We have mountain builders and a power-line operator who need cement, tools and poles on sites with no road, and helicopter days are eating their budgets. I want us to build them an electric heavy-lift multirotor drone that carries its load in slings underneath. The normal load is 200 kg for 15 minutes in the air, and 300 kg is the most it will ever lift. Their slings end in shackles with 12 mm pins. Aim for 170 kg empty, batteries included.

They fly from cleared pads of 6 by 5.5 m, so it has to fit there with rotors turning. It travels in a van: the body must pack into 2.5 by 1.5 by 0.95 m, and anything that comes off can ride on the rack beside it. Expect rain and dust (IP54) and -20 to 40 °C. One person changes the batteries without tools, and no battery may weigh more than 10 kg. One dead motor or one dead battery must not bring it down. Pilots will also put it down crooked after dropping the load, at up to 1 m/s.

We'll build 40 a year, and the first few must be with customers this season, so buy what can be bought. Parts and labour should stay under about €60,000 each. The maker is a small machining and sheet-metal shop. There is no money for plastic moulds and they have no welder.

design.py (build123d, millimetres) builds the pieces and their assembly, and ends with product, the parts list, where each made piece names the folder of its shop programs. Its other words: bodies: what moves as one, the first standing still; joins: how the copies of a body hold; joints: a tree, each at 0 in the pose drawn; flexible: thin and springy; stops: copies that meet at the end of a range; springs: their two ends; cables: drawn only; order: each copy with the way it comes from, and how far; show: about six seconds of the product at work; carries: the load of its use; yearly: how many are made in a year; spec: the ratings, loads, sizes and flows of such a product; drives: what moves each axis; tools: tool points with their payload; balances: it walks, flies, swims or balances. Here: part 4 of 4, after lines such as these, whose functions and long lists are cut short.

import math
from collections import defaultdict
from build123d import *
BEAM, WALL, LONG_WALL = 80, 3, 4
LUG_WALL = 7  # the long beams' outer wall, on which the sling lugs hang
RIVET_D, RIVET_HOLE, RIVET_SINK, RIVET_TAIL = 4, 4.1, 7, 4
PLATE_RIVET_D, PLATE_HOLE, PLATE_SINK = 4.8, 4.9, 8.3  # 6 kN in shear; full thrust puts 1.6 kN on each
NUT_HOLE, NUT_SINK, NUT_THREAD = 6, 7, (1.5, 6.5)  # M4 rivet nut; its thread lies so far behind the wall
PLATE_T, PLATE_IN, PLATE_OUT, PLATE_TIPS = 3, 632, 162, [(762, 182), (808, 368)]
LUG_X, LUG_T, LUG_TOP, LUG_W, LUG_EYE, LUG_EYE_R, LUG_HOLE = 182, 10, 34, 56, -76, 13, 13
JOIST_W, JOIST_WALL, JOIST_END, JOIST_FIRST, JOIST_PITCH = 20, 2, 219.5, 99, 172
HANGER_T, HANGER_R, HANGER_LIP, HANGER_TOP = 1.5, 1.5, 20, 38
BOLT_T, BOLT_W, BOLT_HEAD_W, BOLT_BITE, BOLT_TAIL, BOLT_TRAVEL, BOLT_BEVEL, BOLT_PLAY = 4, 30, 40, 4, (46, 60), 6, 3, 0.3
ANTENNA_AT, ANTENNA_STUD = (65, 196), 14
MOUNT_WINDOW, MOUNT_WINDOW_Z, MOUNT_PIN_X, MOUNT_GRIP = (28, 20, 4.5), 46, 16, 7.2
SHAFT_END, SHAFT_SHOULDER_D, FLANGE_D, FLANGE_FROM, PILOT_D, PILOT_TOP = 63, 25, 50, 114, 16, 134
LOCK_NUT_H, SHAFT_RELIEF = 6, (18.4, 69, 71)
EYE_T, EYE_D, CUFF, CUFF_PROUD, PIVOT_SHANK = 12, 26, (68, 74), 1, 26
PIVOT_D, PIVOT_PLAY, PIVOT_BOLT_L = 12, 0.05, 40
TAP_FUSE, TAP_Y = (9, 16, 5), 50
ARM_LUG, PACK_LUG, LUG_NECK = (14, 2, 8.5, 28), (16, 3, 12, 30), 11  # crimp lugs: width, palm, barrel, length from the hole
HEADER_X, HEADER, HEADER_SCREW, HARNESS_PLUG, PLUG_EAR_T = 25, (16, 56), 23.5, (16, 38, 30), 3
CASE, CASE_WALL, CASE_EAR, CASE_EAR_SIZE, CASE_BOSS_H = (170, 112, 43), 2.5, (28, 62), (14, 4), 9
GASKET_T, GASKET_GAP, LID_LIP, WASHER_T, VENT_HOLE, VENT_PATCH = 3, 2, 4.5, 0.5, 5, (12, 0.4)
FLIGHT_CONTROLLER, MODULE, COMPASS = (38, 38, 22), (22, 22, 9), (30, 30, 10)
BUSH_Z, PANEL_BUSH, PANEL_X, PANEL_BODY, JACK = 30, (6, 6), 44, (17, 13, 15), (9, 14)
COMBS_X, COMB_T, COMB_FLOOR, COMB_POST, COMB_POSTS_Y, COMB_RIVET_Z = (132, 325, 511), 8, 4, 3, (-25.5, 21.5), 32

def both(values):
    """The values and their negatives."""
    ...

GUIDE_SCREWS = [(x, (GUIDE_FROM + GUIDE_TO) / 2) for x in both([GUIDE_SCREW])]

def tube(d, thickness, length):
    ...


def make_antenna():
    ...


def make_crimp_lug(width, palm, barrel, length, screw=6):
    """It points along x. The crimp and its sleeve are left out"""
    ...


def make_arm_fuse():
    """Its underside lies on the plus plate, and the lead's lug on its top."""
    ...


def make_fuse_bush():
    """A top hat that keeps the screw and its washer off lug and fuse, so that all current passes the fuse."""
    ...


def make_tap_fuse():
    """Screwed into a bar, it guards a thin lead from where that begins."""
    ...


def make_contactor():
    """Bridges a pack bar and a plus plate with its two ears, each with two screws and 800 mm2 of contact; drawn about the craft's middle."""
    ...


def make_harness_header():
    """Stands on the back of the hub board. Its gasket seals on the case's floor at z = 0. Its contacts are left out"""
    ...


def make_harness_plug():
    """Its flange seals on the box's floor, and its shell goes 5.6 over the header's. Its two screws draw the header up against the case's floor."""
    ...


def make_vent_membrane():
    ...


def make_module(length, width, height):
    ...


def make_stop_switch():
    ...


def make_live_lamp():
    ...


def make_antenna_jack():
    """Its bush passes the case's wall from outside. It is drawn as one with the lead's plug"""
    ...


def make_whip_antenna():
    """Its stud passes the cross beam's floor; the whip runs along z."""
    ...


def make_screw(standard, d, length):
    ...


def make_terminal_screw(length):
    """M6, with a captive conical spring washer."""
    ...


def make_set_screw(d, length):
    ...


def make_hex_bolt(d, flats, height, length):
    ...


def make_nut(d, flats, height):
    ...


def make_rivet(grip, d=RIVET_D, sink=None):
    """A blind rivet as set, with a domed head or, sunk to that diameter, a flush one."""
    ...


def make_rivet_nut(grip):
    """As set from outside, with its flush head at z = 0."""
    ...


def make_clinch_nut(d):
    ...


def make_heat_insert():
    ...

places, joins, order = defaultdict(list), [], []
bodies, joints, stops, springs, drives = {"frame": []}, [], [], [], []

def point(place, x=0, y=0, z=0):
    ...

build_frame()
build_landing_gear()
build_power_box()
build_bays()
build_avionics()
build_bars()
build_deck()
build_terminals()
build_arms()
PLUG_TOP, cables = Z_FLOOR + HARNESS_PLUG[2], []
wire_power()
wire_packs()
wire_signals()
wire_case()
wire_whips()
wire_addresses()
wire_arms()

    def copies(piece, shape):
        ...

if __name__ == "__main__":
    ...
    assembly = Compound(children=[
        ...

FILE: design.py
        *copies("Contactor", make_contactor()),  # Contactor
        *copies("Lead lugs", make_crimp_lug(*ARM_LUG)),  # Lead lugs
        *copies("Fuse lug", make_crimp_lug(*ARM_LUG, 8)),  # Fuse lug
        *copies("Pack lug", make_crimp_lug(*PACK_LUG)),  # Pack lug
        *copies("Arm fuse", make_arm_fuse()),  # Arm fuse
        *copies("Fuse bush", make_fuse_bush()),  # Fuse bush
        *copies("Tap fuse", make_tap_fuse()),  # Tap fuse
        *copies("Harness header", make_harness_header()),  # Harness header
        *copies("Harness plug", make_harness_plug()),  # Harness plug
        *copies("Vent membrane", make_vent_membrane()),  # Vent membrane
        *copies("Stop switch", make_stop_switch()),  # Stop switch
        *copies("Live lamp", make_live_lamp()),  # Live lamp
        *copies("Whip antenna", make_whip_antenna()),  # Whip antenna
        *copies("Antenna jack", make_antenna_jack()),  # Antenna jack
        *copies("Switch nut", make_nut(6, 10, 3)),  # Switch nut
        *copies("Flight controller", make_module(*FLIGHT_CONTROLLER)),  # Flight controller
        *copies("GNSS receiver", make_module(*MODULE)),  # GNSS receiver
        *copies("Radio modem", make_module(*MODULE)),  # Radio modem
        *copies("Stop receiver", make_module(*MODULE)),  # Stop receiver
        *copies("Compass", make_module(*COMPASS)),  # Compass
        *copies("Antenna", make_antenna()),  # Antenna
        *copies("Antenna nut", make_nut(10, 16, 5)),  # Antenna nut
        *copies("Plate rivet", make_rivet(PLATE_T + WALL, PLATE_RIVET_D, PLATE_SINK)),  # Plate rivet
        *copies("Long plate rivet", make_rivet(PLATE_T + LONG_WALL, PLATE_RIVET_D, PLATE_SINK)),  # Long plate rivet
        *copies("Rivet 4 x 9", make_rivet(9)),  # Rivet 4 x 9
        *copies("Rivet 4 x 6", make_rivet(6)),  # Rivet 4 x 6
        *copies("Rivet 4 x 5", make_rivet(5)),  # Rivet 4 x 5
        *copies("Rivet 4 x 4", make_rivet(4)),  # Rivet 4 x 4
        *copies("Hanger rivet", make_rivet(3.5)),  # Hanger rivet
        *copies("Mount rivet", make_rivet(MOUNT_GRIP, sink=RIVET_SINK)),  # Mount rivet
        *copies("Comb rivet", make_rivet(LUG_WALL + COMB_POST, sink=RIVET_SINK)),  # Comb rivet
        *copies("Rivet nut", make_rivet_nut(LONG_WALL)),  # Rivet nut
        *copies("Deck beam nut", make_rivet_nut(JOIST_WALL)),  # Deck beam nut
        *copies("Gear screw", make_screw("ISO7380", 4, 16)),  # Gear screw
        *copies("Tie bolt", make_hex_bolt(5, 8, 3.5, 12)),  # Tie bolt
        *copies("Block screw", make_screw("ISO10642", 4, 12)),  # Block screw
        *copies("Plate screw", make_screw("ISO10642", 4, 16)),  # Plate screw
        *copies("Socket screw", make_screw("ISO4762", 3, 10)),  # Socket screw
        *copies("Lug screw", make_screw("ISO7380", 6, 25)),  # Lug screw
        *copies("Tee screw", make_screw("ISO4762", 4, 25)),  # Tee screw
        *copies("Tee lug screw", make_screw("ISO4762", 4, 16)),  # Tee lug screw
        *copies("Brace bolt", make_screw("ISO7380", 6, 30)),  # Brace bolt
        *copies("Bearer screw", make_screw("ISO7380", 4, 12)),  # Bearer screw
        *copies("Bar screw", make_screw("ISO4762", 4, 14)),  # Bar screw
        *copies("Terminal screw", make_terminal_screw(16)),  # Terminal screw
        *copies("Contactor screw", make_terminal_screw(20)),  # Contactor screw
        *copies("Fuse screw", make_terminal_screw(30)),  # Fuse screw
        *copies("Lid screw", make_screw("ISO4762", 3, 35)),  # Lid screw
        *copies("Sealing washer", tube(7, 1.9, WASHER_T)),  # Sealing washer
        *copies("Case screw", make_screw("ISO7380", 4, 10)),  # Case screw
        *copies("Plug screw", make_screw("ISO4762", 3, 14)),  # Plug screw
        *copies("Cleat screw", make_screw("ISO4762", 5, 16)),  # Cleat screw
        *copies("Latch screw", make_screw("ISO7380", 4, 16)),  # Latch screw
        *copies("Deck screw", make_screw("ISO7380", 4, 12)),  # Deck screw
        *copies("Hatch screw", make_screw("ISO10642", 3, 8)),  # Hatch screw
        *copies("Controller screw", make_screw("ISO7380", 3, 6)),  # Controller screw
        *copies("Sled screw", make_screw("ISO7380", 4, 10)),  # Sled screw
        *copies("Plug set screw", make_set_screw(6, 10)),  # Plug set screw
        *copies("Clamp screw", make_screw("ISO4762", 4, 20)),  # Clamp screw
        *copies("Lock screw", make_screw("ISO7380", 6, 25)),  # Lock screw
        *copies("Collar screw", make_screw("ISO7380", 6, 12)),  # Collar screw
        *copies("Motor screw", make_screw("ISO4762", 5, 25)),  # Motor screw
        *copies("Hub screw", make_screw("ISO4762", 5, 20)),  # Hub screw
        *copies("Strap screw", make_screw("ISO10642", 5, 16)),  # Strap screw
        *copies("Pivot bolt", make_hex_bolt(8, 13, 5.3, PIVOT_BOLT_L)),  # Pivot bolt
        *copies("Pivot nut", make_nut(8, 13, 9.2)),  # Pivot nut
        *copies("Lock nut M6", make_nut(6, 10, 7)),  # Lock nut M6
        *copies("Clinch nut", make_clinch_nut(4)),  # Clinch nut
        *copies("Terminal nut", make_clinch_nut(6)),  # Terminal nut
        *copies("Heat insert", make_heat_insert()),  # Heat insert
    ])

GREY, CHARCOAL, BLACK = "#b4b4b6 anodised", "#39393b anodised", "#1b1b1c anodised"
PLASTIC, PAINT = "#1d1d1e plastic", "#1d1d1e paint"
MOTOR = "frameless outer-rotor brushless motor 134 x 24, 36N42P, 50 rpm/V, 75 V, 11 kW peak, class H winding sealed in resin, coated magnets"
PLATE_RIVET, DOME_RIVET, FLUSH_RIVET = "4.8, countersunk, shear 6 kN", "4, dome head, shear 2.5 kN", "4, countersunk, shear 2.5 kN"
ROTORS = [drive["joint"] for drive in drives]
LUGS = [f"Sling lug-{k}" for k in range(1, 5)]


def thread(d, pitch, start, end, male=False):
    return {"male": male, "d": d, "pitch": pitch, "from": list(start), "to": list(end)}


def carbon_blade(hand):
    return {"bought": f"folding propeller blade 56 x 22, {hand}, hot-pressed carbon, in a weighed and balanced pair", "material": "carbon fibre and epoxy", "finish": "#1b1b1c paint", "grams": 250}


def blind_rivet(kind, grip, finish=BLACK, grams=1.5):
    return {"bought": f"structural blind rivet {kind}, zinc-nickel steel, locked stem, grip {grip:g}", "material": "steel", "finish": finish, "grams": grams, "set": True}


def rivet_nut(grip):
    return {"bought": f"knurled blind rivet nut M4, small flush head, grip {grip}", "material": "steel", "finish": "zinc steel", "grams": 1.3, "set": True,
            "threads": [thread(4, 0.7, *((0, 0, -grip - depth) for depth in NUT_THREAD))]}


def terminal_screw(length):
    return {"bought": f"sems screw M6 x {length}, class 10.9, captive conical spring washer", "material": "steel", "finish": "zinc steel", "grams": 3 + length / 5, "threads": [thread(6, 1, (0, 0, 0), (0, 0, -length), True)]}


def grommet_strip(plate, length):
    return {"bought": f"rubber grommet strip for {plate:g} mm plate, {length} long", "material": "rubber EPDM", "finish": "#1a1a1b rubber", "grams": round(length * plate / 280, 1)}


def panel_part(name, grams, start=-CASE_WALL):
    return {"bought": name + ", sealed bush M6 x 0.75", "material": "PA6-GF30 V0", "finish": PLASTIC, "grams": grams,
            "threads": [thread(PANEL_BUSH[0], 0.75, (0, 0, start), (0, 0, start + CASE_WALL + PANEL_BUSH[1]), True)]}


product = {
    "name": "Heavy-lift transport drone",
    "yearly": 40,
    "pieces": {
        "Long beam": {"folder": "long_beam", "material": "aluminium 6061-T6", "finish": GREY},
        "Cross beam": {"folder": "cross_beam", "material": "aluminium 6061-T6", "finish": GREY},
        "End socket": {"folder": "end_socket", "material": "aluminium 6061-T6", "finish": GREY},
        "Opposite end socket": {"folder": "opposite_end_socket", "material": "aluminium 6061-T6", "finish": GREY},
        "Square gusset": {"folder": "square_gusset", "material": "aluminium 5052-H32", "finish": BLACK},
        "Open gusset": {"folder": "open_gusset", "material": "aluminium 5052-H32", "finish": BLACK},
        "Narrow gusset": {"folder": "narrow_gusset", "material": "aluminium 5052-H32", "finish": BLACK},
        "Corner plate": {"folder": "corner_plate", "material": "aluminium 7075-T6", "finish": CHARCOAL},
        "Opposite corner plate": {"folder": "opposite_corner_plate", "material": "aluminium 7075-T6", "finish": CHARCOAL},
        "Side sleeve": {"folder": "side_sleeve", "material": "aluminium 6061-T6", "finish": BLACK},
        "End sleeve": {"folder": "end_sleeve", "material": "aluminium 6061-T6", "finish": BLACK},
        "Sling lug": {"folder": "sling_lug", "material": "aluminium 7075-T6", "finish": BLACK},
        "Leg": {"folder": "leg", "material": "aluminium 7075-T6", "finish": BLACK},
        "Rung": {"folder": "rung", "material": "aluminium 6061-T6", "finish": BLACK},
        "Skid": {"folder": "skid", "material": "aluminium 7075-T6", "finish": BLACK},
        "Skid sleeve": {"folder": "skid_sleeve", "material": "rubber EPDM", "finish": "#1a1a1b rubber"},
        "Skid cap": {"folder": "skid_cap", "material": "ABS", "finish": PLASTIC},
        "Tee": {"folder": "tee", "material": "aluminium 7075-T6", "finish": BLACK},
        "Leg flange": {"folder": "leg_flange", "material": "aluminium 6061-T6", "finish": BLACK},
        "Brace collar": {"folder": "brace_collar", "material": "aluminium 6061-T6", "finish": BLACK},
        "Brace bracket": {"folder": "brace_bracket", "material": "aluminium 6061-T6", "finish": BLACK},
        "Brace": {"folder": "brace", "material": "aluminium 6061-T6", "finish": BLACK},
        "Brace fork": {"folder": "brace_fork", "material": "aluminium 6061-T6", "finish": BLACK},
        "Belly plate": {"folder": "belly_plate", "material": "aluminium 5052-H32", "finish": GREY},
        "Deck beam": {"folder": "deck_beam", "material": "aluminium 6061-T6", "finish": GREY},
        "Beam cleat": {"folder": "beam_cleat", "material": "aluminium 6061-T6", "finish": "aluminium"},
        "Pack hanger": {"folder": "pack_hanger", "material": "aluminium 5052-H32", "finish": BLACK},
        "Tie rod": {"folder": "tie_rod", "material": "aluminium 6061-T6", "finish": BLACK},
        "Pack buffer": {"folder": "pack_buffer", "material": "acetal (POM)", "finish": PLASTIC},
        "Deck": {"folder": "deck", "material": "aluminium 5052-H32", "finish": GREY},
        "Deck hatch": {"folder": "deck_hatch", "material": "aluminium 5052-H32", "finish": GREY},
        "Wiper seal": {"folder": "wiper_seal", "material": "rubber EPDM", "finish": "#1a1a1b rubber"},
        "Latch guide": {"folder": "latch_guide", "material": "aluminium 6061-T6", "finish": BLACK},
        "Latch bolt": {"folder": "latch_bolt", "material": "aluminium 7075-T6", "finish": BLACK},
        "Latch spring": {"folder": "latch_spring", "material": "spring steel", "finish": "steel"},
        "Power box": {"folder": "power_box", "material": "PA12", "finish": PLASTIC},
        "Feed gland": {"folder": "feed_gland", "material": "rubber EPDM", "finish": "#1a1a1b rubber"},
        "Snout gland": {"folder": "snout_gland", "material": "rubber EPDM", "finish": "#1a1a1b rubber"},
        "Hatch gasket": {"folder": "hatch_gasket", "material": "foam", "finish": "#1a1a1b rubber"},
        "Bar bearer": {"folder": "bar_bearer", "material": "phenolic laminate", "finish": "#6b4423 plastic"},
        "Bus bar": {"folder": "bus_bar", "material": "copper", "finish": "tin"},
        "Plus plate": {"folder": "plus_plate", "material": "copper", "finish": "tin"},
        "Minus plate": {"folder": "minus_plate", "material": "copper", "finish": "tin"},
        "Lead comb": {"folder": "lead_comb", "material": "PA12", "finish": "#a8a8aa plastic"},
        "Avionics case": {"folder": "avionics_case", "material": "PA12", "finish": PLASTIC},
        "Avionics lid": {"folder": "avionics_lid", "material": "PA12", "finish": PLASTIC},
        "Lid gasket": {"folder": "lid_gasket", "material": "foam", "finish": "#1a1a1b rubber"},
        "Hub board": {"folder": "hub_board", "material": "FR4", "finish": "green plastic"},
        "Arm tube": {"folder": "arm_tube", "material": "aluminium 6061-T6", "finish": BLACK},
        "Root insert": {"folder": "root_insert", "material": "aluminium 7075-T6", "finish": "aluminium"},
        "Arm collar": {"folder": "arm_collar", "material": "aluminium 6061-T6", "finish": BLACK},
        "Motor mount": {"folder": "motor_mount", "material": "aluminium 6061-T6", "finish": BLACK},
        "Controller sled": {"folder": "controller_sled", "material": "aluminium 6061-T6", "finish": "aluminium"},
        "Tube bung": {"bought": "centre-pull tube plug for a 50 bore, two sealing lips", "material": "TPE", "finish": "#040404 rubber", "grams": 6},
        "Motor base": {"folder": "motor_base", "material": "aluminium 6061-T6", "finish": BLACK},
        "Motor shaft": {"folder": "motor_shaft", "material": "alloy steel 42CrMo4", "finish": "blackened steel", "threads": [thread(20, 1, (0, 0, SHAFT_END), (0, 0, SHAFT_RELIEF[1]), True)]},
        "Bearing spacer": {"folder": "bearing_spacer", "material": "aluminium 7075-T6", "finish": "aluminium"},
        "Rotor ring": {"folder": "rotor_ring", "material": "structural steel S355", "finish": PAINT},
        "Bell cap": {"folder": "bell_cap", "material": "aluminium 6061-T6", "finish": BLACK},
        "Hub yoke": {"folder": "hub_yoke", "material": "aluminium 7075-T6", "finish": BLACK},
        "Hub strap": {"folder": "hub_strap", "material": "aluminium 7075-T6", "finish": BLACK},
        "Pivot sleeve": {"folder": "pivot_sleeve", "material": "stainless steel 420", "finish": "steel"},
        "Upper blade CCW": carbon_blade("upper, counter-clockwise"),
        "Upper blade CW": carbon_blade("upper, clockwise"),
        "Lower blade CW": carbon_blade("lower, clockwise"),
        "Lower blade CCW": carbon_blade("lower, counter-clockwise"),
        "Stator": {"bought": MOTOR, "material": "electrical steel M270-35A", "finish": "steel", "grams": 710},
        "Winding": {"bought": MOTOR, "material": "copper", "finish": "copper", "grams": 420},
        "Magnet ring": {"bought": MOTOR, "material": "NdFeB N45SH", "finish": "nickel", "grams": 195},
        "Bearing outer ring": {"bought": "BEARING 6004"},  # 2RS, clearance C3; the lower one is set with retaining compound, since the seat grows when hot
        "Bearing inner ring": {"bought": "BEARING 6004"},
        "Circlip": {"bought": "internal circlip DIN 472 42 x 1.75", "material": "spring steel", "finish": "blackened steel", "grams": 5.4, "flexible": True},
        "Wave spring": {"bought": "crest-to-crest wave spring for a 42 bore, free 20, 150 N at 13.25", "material": "stainless spring steel 301", "finish": "steel", "grams": 6},
        "Shaft nut": {"bought": "KM4 bearing lock nut M20 x 1", "material": "steel", "finish": "steel", "grams": 19, "threads": [thread(20, 1, (0, 0, LOCK_NUT_H), (0, 0, 0))]},
        "Blade bush": {"bought": "flanged PTFE-lined plain bush ISO 3547 12 x 14 x 6, flange 20 x 1", "material": "steel", "finish": "blackened steel", "grams": 2.9},
        "Thrust washer": {"bought": "hardened shim washer DIN 988 12 x 18 x 1", "material": "spring steel", "finish": "blackened steel", "grams": 1.1},
        "Disc springs": {"bought": "pair of disc springs DIN 2093 C 25 in series, 25 x 12.2 x 0.7, zinc flake, free 3.2, 570 N at 2", "material": "spring steel", "finish": "blackened steel", "grams": 4.1},
        "Speed controller": {"bought": "sensorless FOC speed controller 18S 80 V, 120 A, 200 A peak, CAN with three address inputs, potted", "material": "aluminium", "finish": BLACK, "grams": 130},
        "Phase socket": {"bought": "blind-mate motor socket block, 6 x 200 A floating contacts for 6 mm pins, IP67", "material": "PA6-GF30 V0", "finish": PLASTIC, "grams": 55},
        "Phase plug": {"bought": "blind-mate motor plug, 3 x 200 A, 6 mm pins on sealed stems, crimp ends for 10 mm2", "material": "PA6-GF30 V0", "finish": PLASTIC, "grams": 36},
        "Arm plug": {"bought": "arm plug, 4 x 200 A and 8 signal contacts, IP67", "material": "PA6-GF30 V0", "finish": PLASTIC, "grams": 70},
        "Arm socket": {"bought": "floating blind-mate arm socket, 4 x 200 A and 8 signal contacts, 1 mm float, IP67", "material": "PA6-GF30 V0", "finish": PLASTIC, "grams": 65},
        "Battery pack": {"bought": "lithium battery pack 18S 66.6 V 30 Ah 2000 Wh, sealed, with protection board, thermistor, 400 A fuse, current sensor, CAN, and a latching output switch with pre-charge, seat loop, lock and hold inputs", "material": "PC-ABS V0", "finish": "#2c2c2e plastic", "grams": 8400},
        "Contact block": {"bought": "battery contact block, 2 x 400 A sprung blades in shrouds and 6 signal contacts, with leads", "material": "PA6-GF30 V0", "finish": PLASTIC, "grams": 110, "threads": [thread(4, 0.7, (x, y, 0), (x, y, -9)) for x, y in GUIDE_SCREWS]},
        "Contactor": {"bought": "sealed latching DC contactor 100 V 700 A, 1500 A peak, two coils 72 V 15 W that cut themselves off", "material": "PBT-GF30 V0", "finish": PLASTIC, "grams": 480},
        "Lead lugs": {"bought": "crimp ring lug M6 for 16 mm2", "material": "copper", "finish": "tin", "grams": 7},
        "Fuse lug": {"bought": "crimp ring lug M8 for 16 mm2", "material": "copper", "finish": "tin", "grams": 7},
        "Pack lug": {"bought": "crimp ring lug M6 for 35 mm2", "material": "copper", "finish": "tin", "grams": 16},
        "Arm fuse": {"bought": "bolt-through cube fuse 80 V DC 200 A, breaks 10 kA", "material": "ceramic", "finish": PLASTIC, "grams": 14},
        "Fuse bush": {"bought": "insulating top-hat bush for M6 in an 8.5 hole, flange 14 x 2, 12.5 long, 220 C", "material": "PPS-GF40", "finish": "#6b4423 plastic", "grams": 0.9},
        "Tap fuse": {"bought": "stud fuse 125 V DC 3 A, breaks 10 kA, stud M4", "material": "ceramic", "finish": PLASTIC, "grams": 3, "threads": [thread(4, 0.7, (0, 0, 0), (0, 0, -TAP_FUSE[2]), True)]},
        "Harness header": {"bought": "sealed D-sub board socket 21W1, 20 x 5 A and a coaxial contact, with gasket", "material": "PBT-GF30 V0", "finish": "tin", "grams": 14,
                           "threads": [thread(3, 0.5, (0, y, 0), (0, y, CASE_WALL - CASE_BOSS_H)) for y in both([HEADER_SCREW])]},
        "Harness plug": {"bought": "sealed D-sub plug 21W1 with potted hood", "material": "PBT-GF30 V0", "finish": PLASTIC, "grams": 30},
        "Vent membrane": {"bought": "self-adhesive vent membrane on a polyester backing, 12 across, IP67", "material": "PET", "finish": "white plastic", "grams": 0.1},
        "Stop switch": panel_part("three-pole toggle switch 125 V 5 A, lever locked in both positions", 8),
        "Live lamp": panel_part("two-colour LED beacon, amber and flashing red, 48 to 90 V 1 W", 6),
        "Whip antenna": {"bought": "860 to 930 MHz half-wave whip antenna, 220 long, with M10 stud", "material": "ASA", "finish": PLASTIC, "grams": 30, "threads": [thread(10, 1.5, (0, 0, 0), (0, 0, -ANTENNA_STUD), True)]},
        "Antenna jack": panel_part("coaxial bulkhead jack 50 ohm with pigtail", 7, -CASE_WALL - PANEL_BUSH[1]),
        "Switch nut": {"bought": "ISO4035 M6x0.75"},
        "Flight controller": {"bought": "flight controller module 5 V 2.5 W, three IMUs on dampers, two barometers, three CAN ports", "material": "aluminium", "finish": "orange paint", "grams": 35},
        "GNSS receiver": {"bought": "RTK GNSS receiver module 5 V 0.6 W", "material": "FR4", "finish": "tin", "grams": 8},
        "Radio modem": {"bought": "900 MHz radio modem module 5 V 2 W, with antenna socket", "material": "FR4", "finish": "tin", "grams": 8},
        "Stop receiver": {"bought": "868 MHz remote stop receiver module 5 V 0.3 W, two latching open-drain outputs, with antenna socket", "material": "FR4", "finish": "tin", "grams": 8},
        "Compass": {"bought": "potted CAN compass module 5 V 0.2 W", "material": "PA6-GF30 V0", "finish": PLASTIC, "grams": 12},
        "Antenna": {"bought": "helical GNSS antenna with M10 stud", "material": "ASA", "finish": PLASTIC, "grams": 35, "threads": [thread(10, 1.5, (0, 0, 0), (0, 0, -ANTENNA_STUD), True)]},
        "Window grommet": grommet_strip(LONG_WALL, 355),
        "Corner grommet": grommet_strip(WALL, 225),
        "Socket grommet": grommet_strip(WALL, 230),
        "Bay grommet": grommet_strip(JOIST_WALL + HANGER_T, 200),
        "Coax grommet": {"bought": "slit rubber grommet for a 10 hole in 4 mm plate, bore 2", "material": "rubber EPDM", "finish": "#1a1a1b rubber", "grams": 0.6},
        "Antenna nut": {"bought": "ISO4035 M10"},
        "Plate rivet": blind_rivet(PLATE_RIVET, PLATE_T + WALL, CHARCOAL, 2.2),
        "Long plate rivet": blind_rivet(PLATE_RIVET, PLATE_T + LONG_WALL, CHARCOAL, 2.3),
        "Rivet 4 x 9": blind_rivet(DOME_RIVET, 9, grams=1.8),
        "Rivet 4 x 6": blind_rivet(DOME_RIVET, 6),
        "Rivet 4 x 5": blind_rivet(DOME_RIVET, 5),
        "Rivet 4 x 4": blind_rivet(DOME_RIVET, 4),
        "Hanger rivet": blind_rivet(DOME_RIVET, 3.5),
        "Mount rivet": blind_rivet(FLUSH_RIVET, MOUNT_GRIP),
        "Comb rivet": blind_rivet(FLUSH_RIVET, LUG_WALL + COMB_POST, "zinc steel", 1.8),
        "Rivet nut": rivet_nut(LONG_WALL),
        "Deck beam nut": rivet_nut(JOIST_WALL),
        "Gear screw": {"bought": "ISO7380 M4x16", "finish": "blackened steel"},
        "Tie bolt": {"bought": "ISO4017 M5x12", "finish": "blackened steel"},
        "Block screw": {"bought": "ISO10642 M4x12"},
        "Plate screw": {"bought": "ISO10642 M4x16", "finish": "blackened steel"},
        "Socket screw": {"bought": "ISO4762 M3x10"},
        "Lug screw": {"bought": "ISO7380 M6x25", "finish": "blackened steel"},
        "Tee screw": {"bought": "ISO4762 M4x25", "finish": "blackened steel"},
        "Tee lug screw": {"bought": "ISO4762 M4x16", "finish": "blackened steel"},
        "Brace bolt": {"bought": "ISO7380 M6x30", "finish": "blackened steel"},
        "Bearer screw": {"bought": "ISO7380 M4x12"},
        "Bar screw": {"bought": "ISO4762 M4x14"},
        "Terminal screw": terminal_screw(16),
        "Contactor screw": terminal_screw(20),
        "Fuse screw": terminal_screw(30),
        "Lid screw": {"bought": "ISO4762 M3x35"},
        "Sealing washer": {"bought": "NYLON M3"},
        "Case screw": {"bought": "ISO7380 M4x10"},
        "Plug screw": {"bought": "ISO4762 M3x14"},
        "Cleat screw": {"bought": "ISO4762 M5x16"},
        "Latch screw": {"bought": "ISO7380 M4x16", "finish": "blackened steel"},
        "Deck screw": {"bought": "ISO7380 M4x12"},
        "Hatch screw": {"bought": "ISO10642 M3x8"},
        "Controller screw": {"bought": "ISO7380 M3x6"},
        "Sled screw": {"bought": "ISO7380 M4x10", "finish": "blackened steel"},
        "Plug set screw": {"bought": "ISO4026 M6x10"},
        "Clamp screw": {"bought": "ISO4762 M4x20", "finish": "blackened steel"},
        "Lock screw": {"bought": "ISO7380 M6x25", "finish": "blackened steel"},
        "Collar screw": {"bought": "ISO7380 M6x12", "finish": "blackened steel"},
        "Motor screw": {"bought": "ISO4762 M5x25", "finish": "blackened steel"},
        "Hub screw": {"bought": "ISO4762 M5x20", "finish": "blackened steel"},
        "Strap screw": {"bought": "ISO10642 M5x16", "finish": "blackened steel"},

        "Pivot bolt": {"bought": f"hexagon fit bolt M8 x {PIVOT_BOLT_L}, class 10.9, black zinc-nickel, plain shank {PIVOT_SHANK} long", "material": "steel", "finish": "blackened steel", "grams": 21,
                       "threads": [thread(8, 1.25, (0, 0, -PIVOT_SHANK), (0, 0, -PIVOT_BOLT_L), True)]},
        "Pivot nut": {"bought": "ISO7040 M8", "finish": "blackened steel"},
        "Lock nut M6": {"bought": "ISO7040 M6", "finish": "blackened steel"},
        "Clinch nut": {"bought": "CLINCH M4"},
        "Terminal nut": {"bought": "CLINCH M6"},
        "Heat insert": {"bought": "INSERT M3x4"},
    },
    "bodies": bodies,
    "joins": joins,
    "joints": joints,
    "stops": stops,
    "springs": springs,
    "drives": drives,
    "tools": [{"on": lug, "at": point(place, 0, LUG_EYE, LUG_T / 2), "payload_kg": 75} for lug, place in zip(LUGS, places["Sling lug"])],
    "carries": [{"on": LUGS, "newtons": 2950}],
    "balances": True,
    # Rails
    #   bus A, 66.6 V (75.6 full), 640 A, 1400 A peak: the four packs at -x, through contactor 2 and eight 200 A fuses; one controller in each arm
    #   bus B, the same: the four packs at +x, through contactor 1; the other controller in each arm. The minus plate is common to both
    #   5 V A, B and C, 1 A each: three converters on the hub board, each fed from both pack bars through tap fuses and diodes. Every load has two of
    #     them, through diodes: A or B the flight controller, CAN and compasses; A or C the modem and one GNSS receiver; B or C the stop receiver, the
    #     other GNSS receiver and the charging relay. Each receiver, the modem, the relay and each compass has a fuse of its own
    # Packs: the four of a bus talk by CAN, and switch their pads on together at RUN, when all four seat loops are closed and they lie within 1 V.
    #   Each then latches on. While the HOLD core is high (its bus is live) or it gives over 5 A, a pack heeds neither seat loops, CAN nor LOCK: only its own
    #   so a loose pack and an empty bay are dead. The data lead has four cores: CAN for cells, current and temperature, HOLD and LOCK
    # Motors: each has a sensorless controller (120 A, 200 A peak) in its arm, three phase leads of 10 mm2 to the socket on the sled, a pair of 16 mm2
    #   from its fuse and the minus plate through the arm's plug, and the CAN bus that goes with its power bus; they have no brake and no encoder
    # Addresses: at power-up an arm's two controllers read the straps of the socket that it is in, so an address stays with the place and not with the arm.
    #   The flight controller arms only if each of the eight numbers answers once on each bus, with the right hand of rotor
    # Contactors: they latch, so that a reset, a dead converter or a broken lead leaves them as they are. Each has a closing and an opening coil on
    #   its own pack bar, a three-core lead and its own switches on the hub board; the board's resistors charge each bus first
    # Stop: the hand-held stop transmitter works through the stop receiver, whatever the flight controller does. Either output breaks the closing coils and
    #   the charging relay, both together open the contactors, and they stay so until the transmitter resets them; the flight controller sees them only
    #   through a resistor. The stop switch, at LOCK, opens the contactors, cuts off the closing coils and then has the packs switch off; at RUN it closes
    #   nothing, so that the crew walks clear before the buses are called by radio. The lamp is amber while a pack bar is live, and flashes red while a bus is
    # CAN: each of the three buses has a TVS array at both harness headers, with a via of its own to the ground planes
    # Sensors: inertial units and barometers in the flight controller; a compass in each cross beam, 0.7 m from the bars, on the packs' CAN bus;
    #   each deck antenna's coaxial lead goes through a harness plug to its GNSS receiver; modem and stop receiver have a whip each, 1.6 m apart
    "cables": cables,
    "order": order,
    "show": [{"move": {"latch 1": BOLT_TRAVEL}, "seconds": 0.4}, {"move": {"latch 1": 0}, "seconds": 0.3},
             {"move": {rotor: 180 for rotor in ROTORS}, "seconds": 1.5},
             {"move": {rotor: 2160 for rotor in ROTORS}, "seconds": 4, "steady": True}],
    "spec": {"grams": 170000, "volts": 66.6, "watts": 58000, "run_hours": 0.25, "ip": 54,  # power and hours with the standard load of 200 kg
             "loads": [{"on": "Motor mount-1", "newtons": 900, "way": [0, 0, 1]}]},  # full thrust of a pair of rotors
}
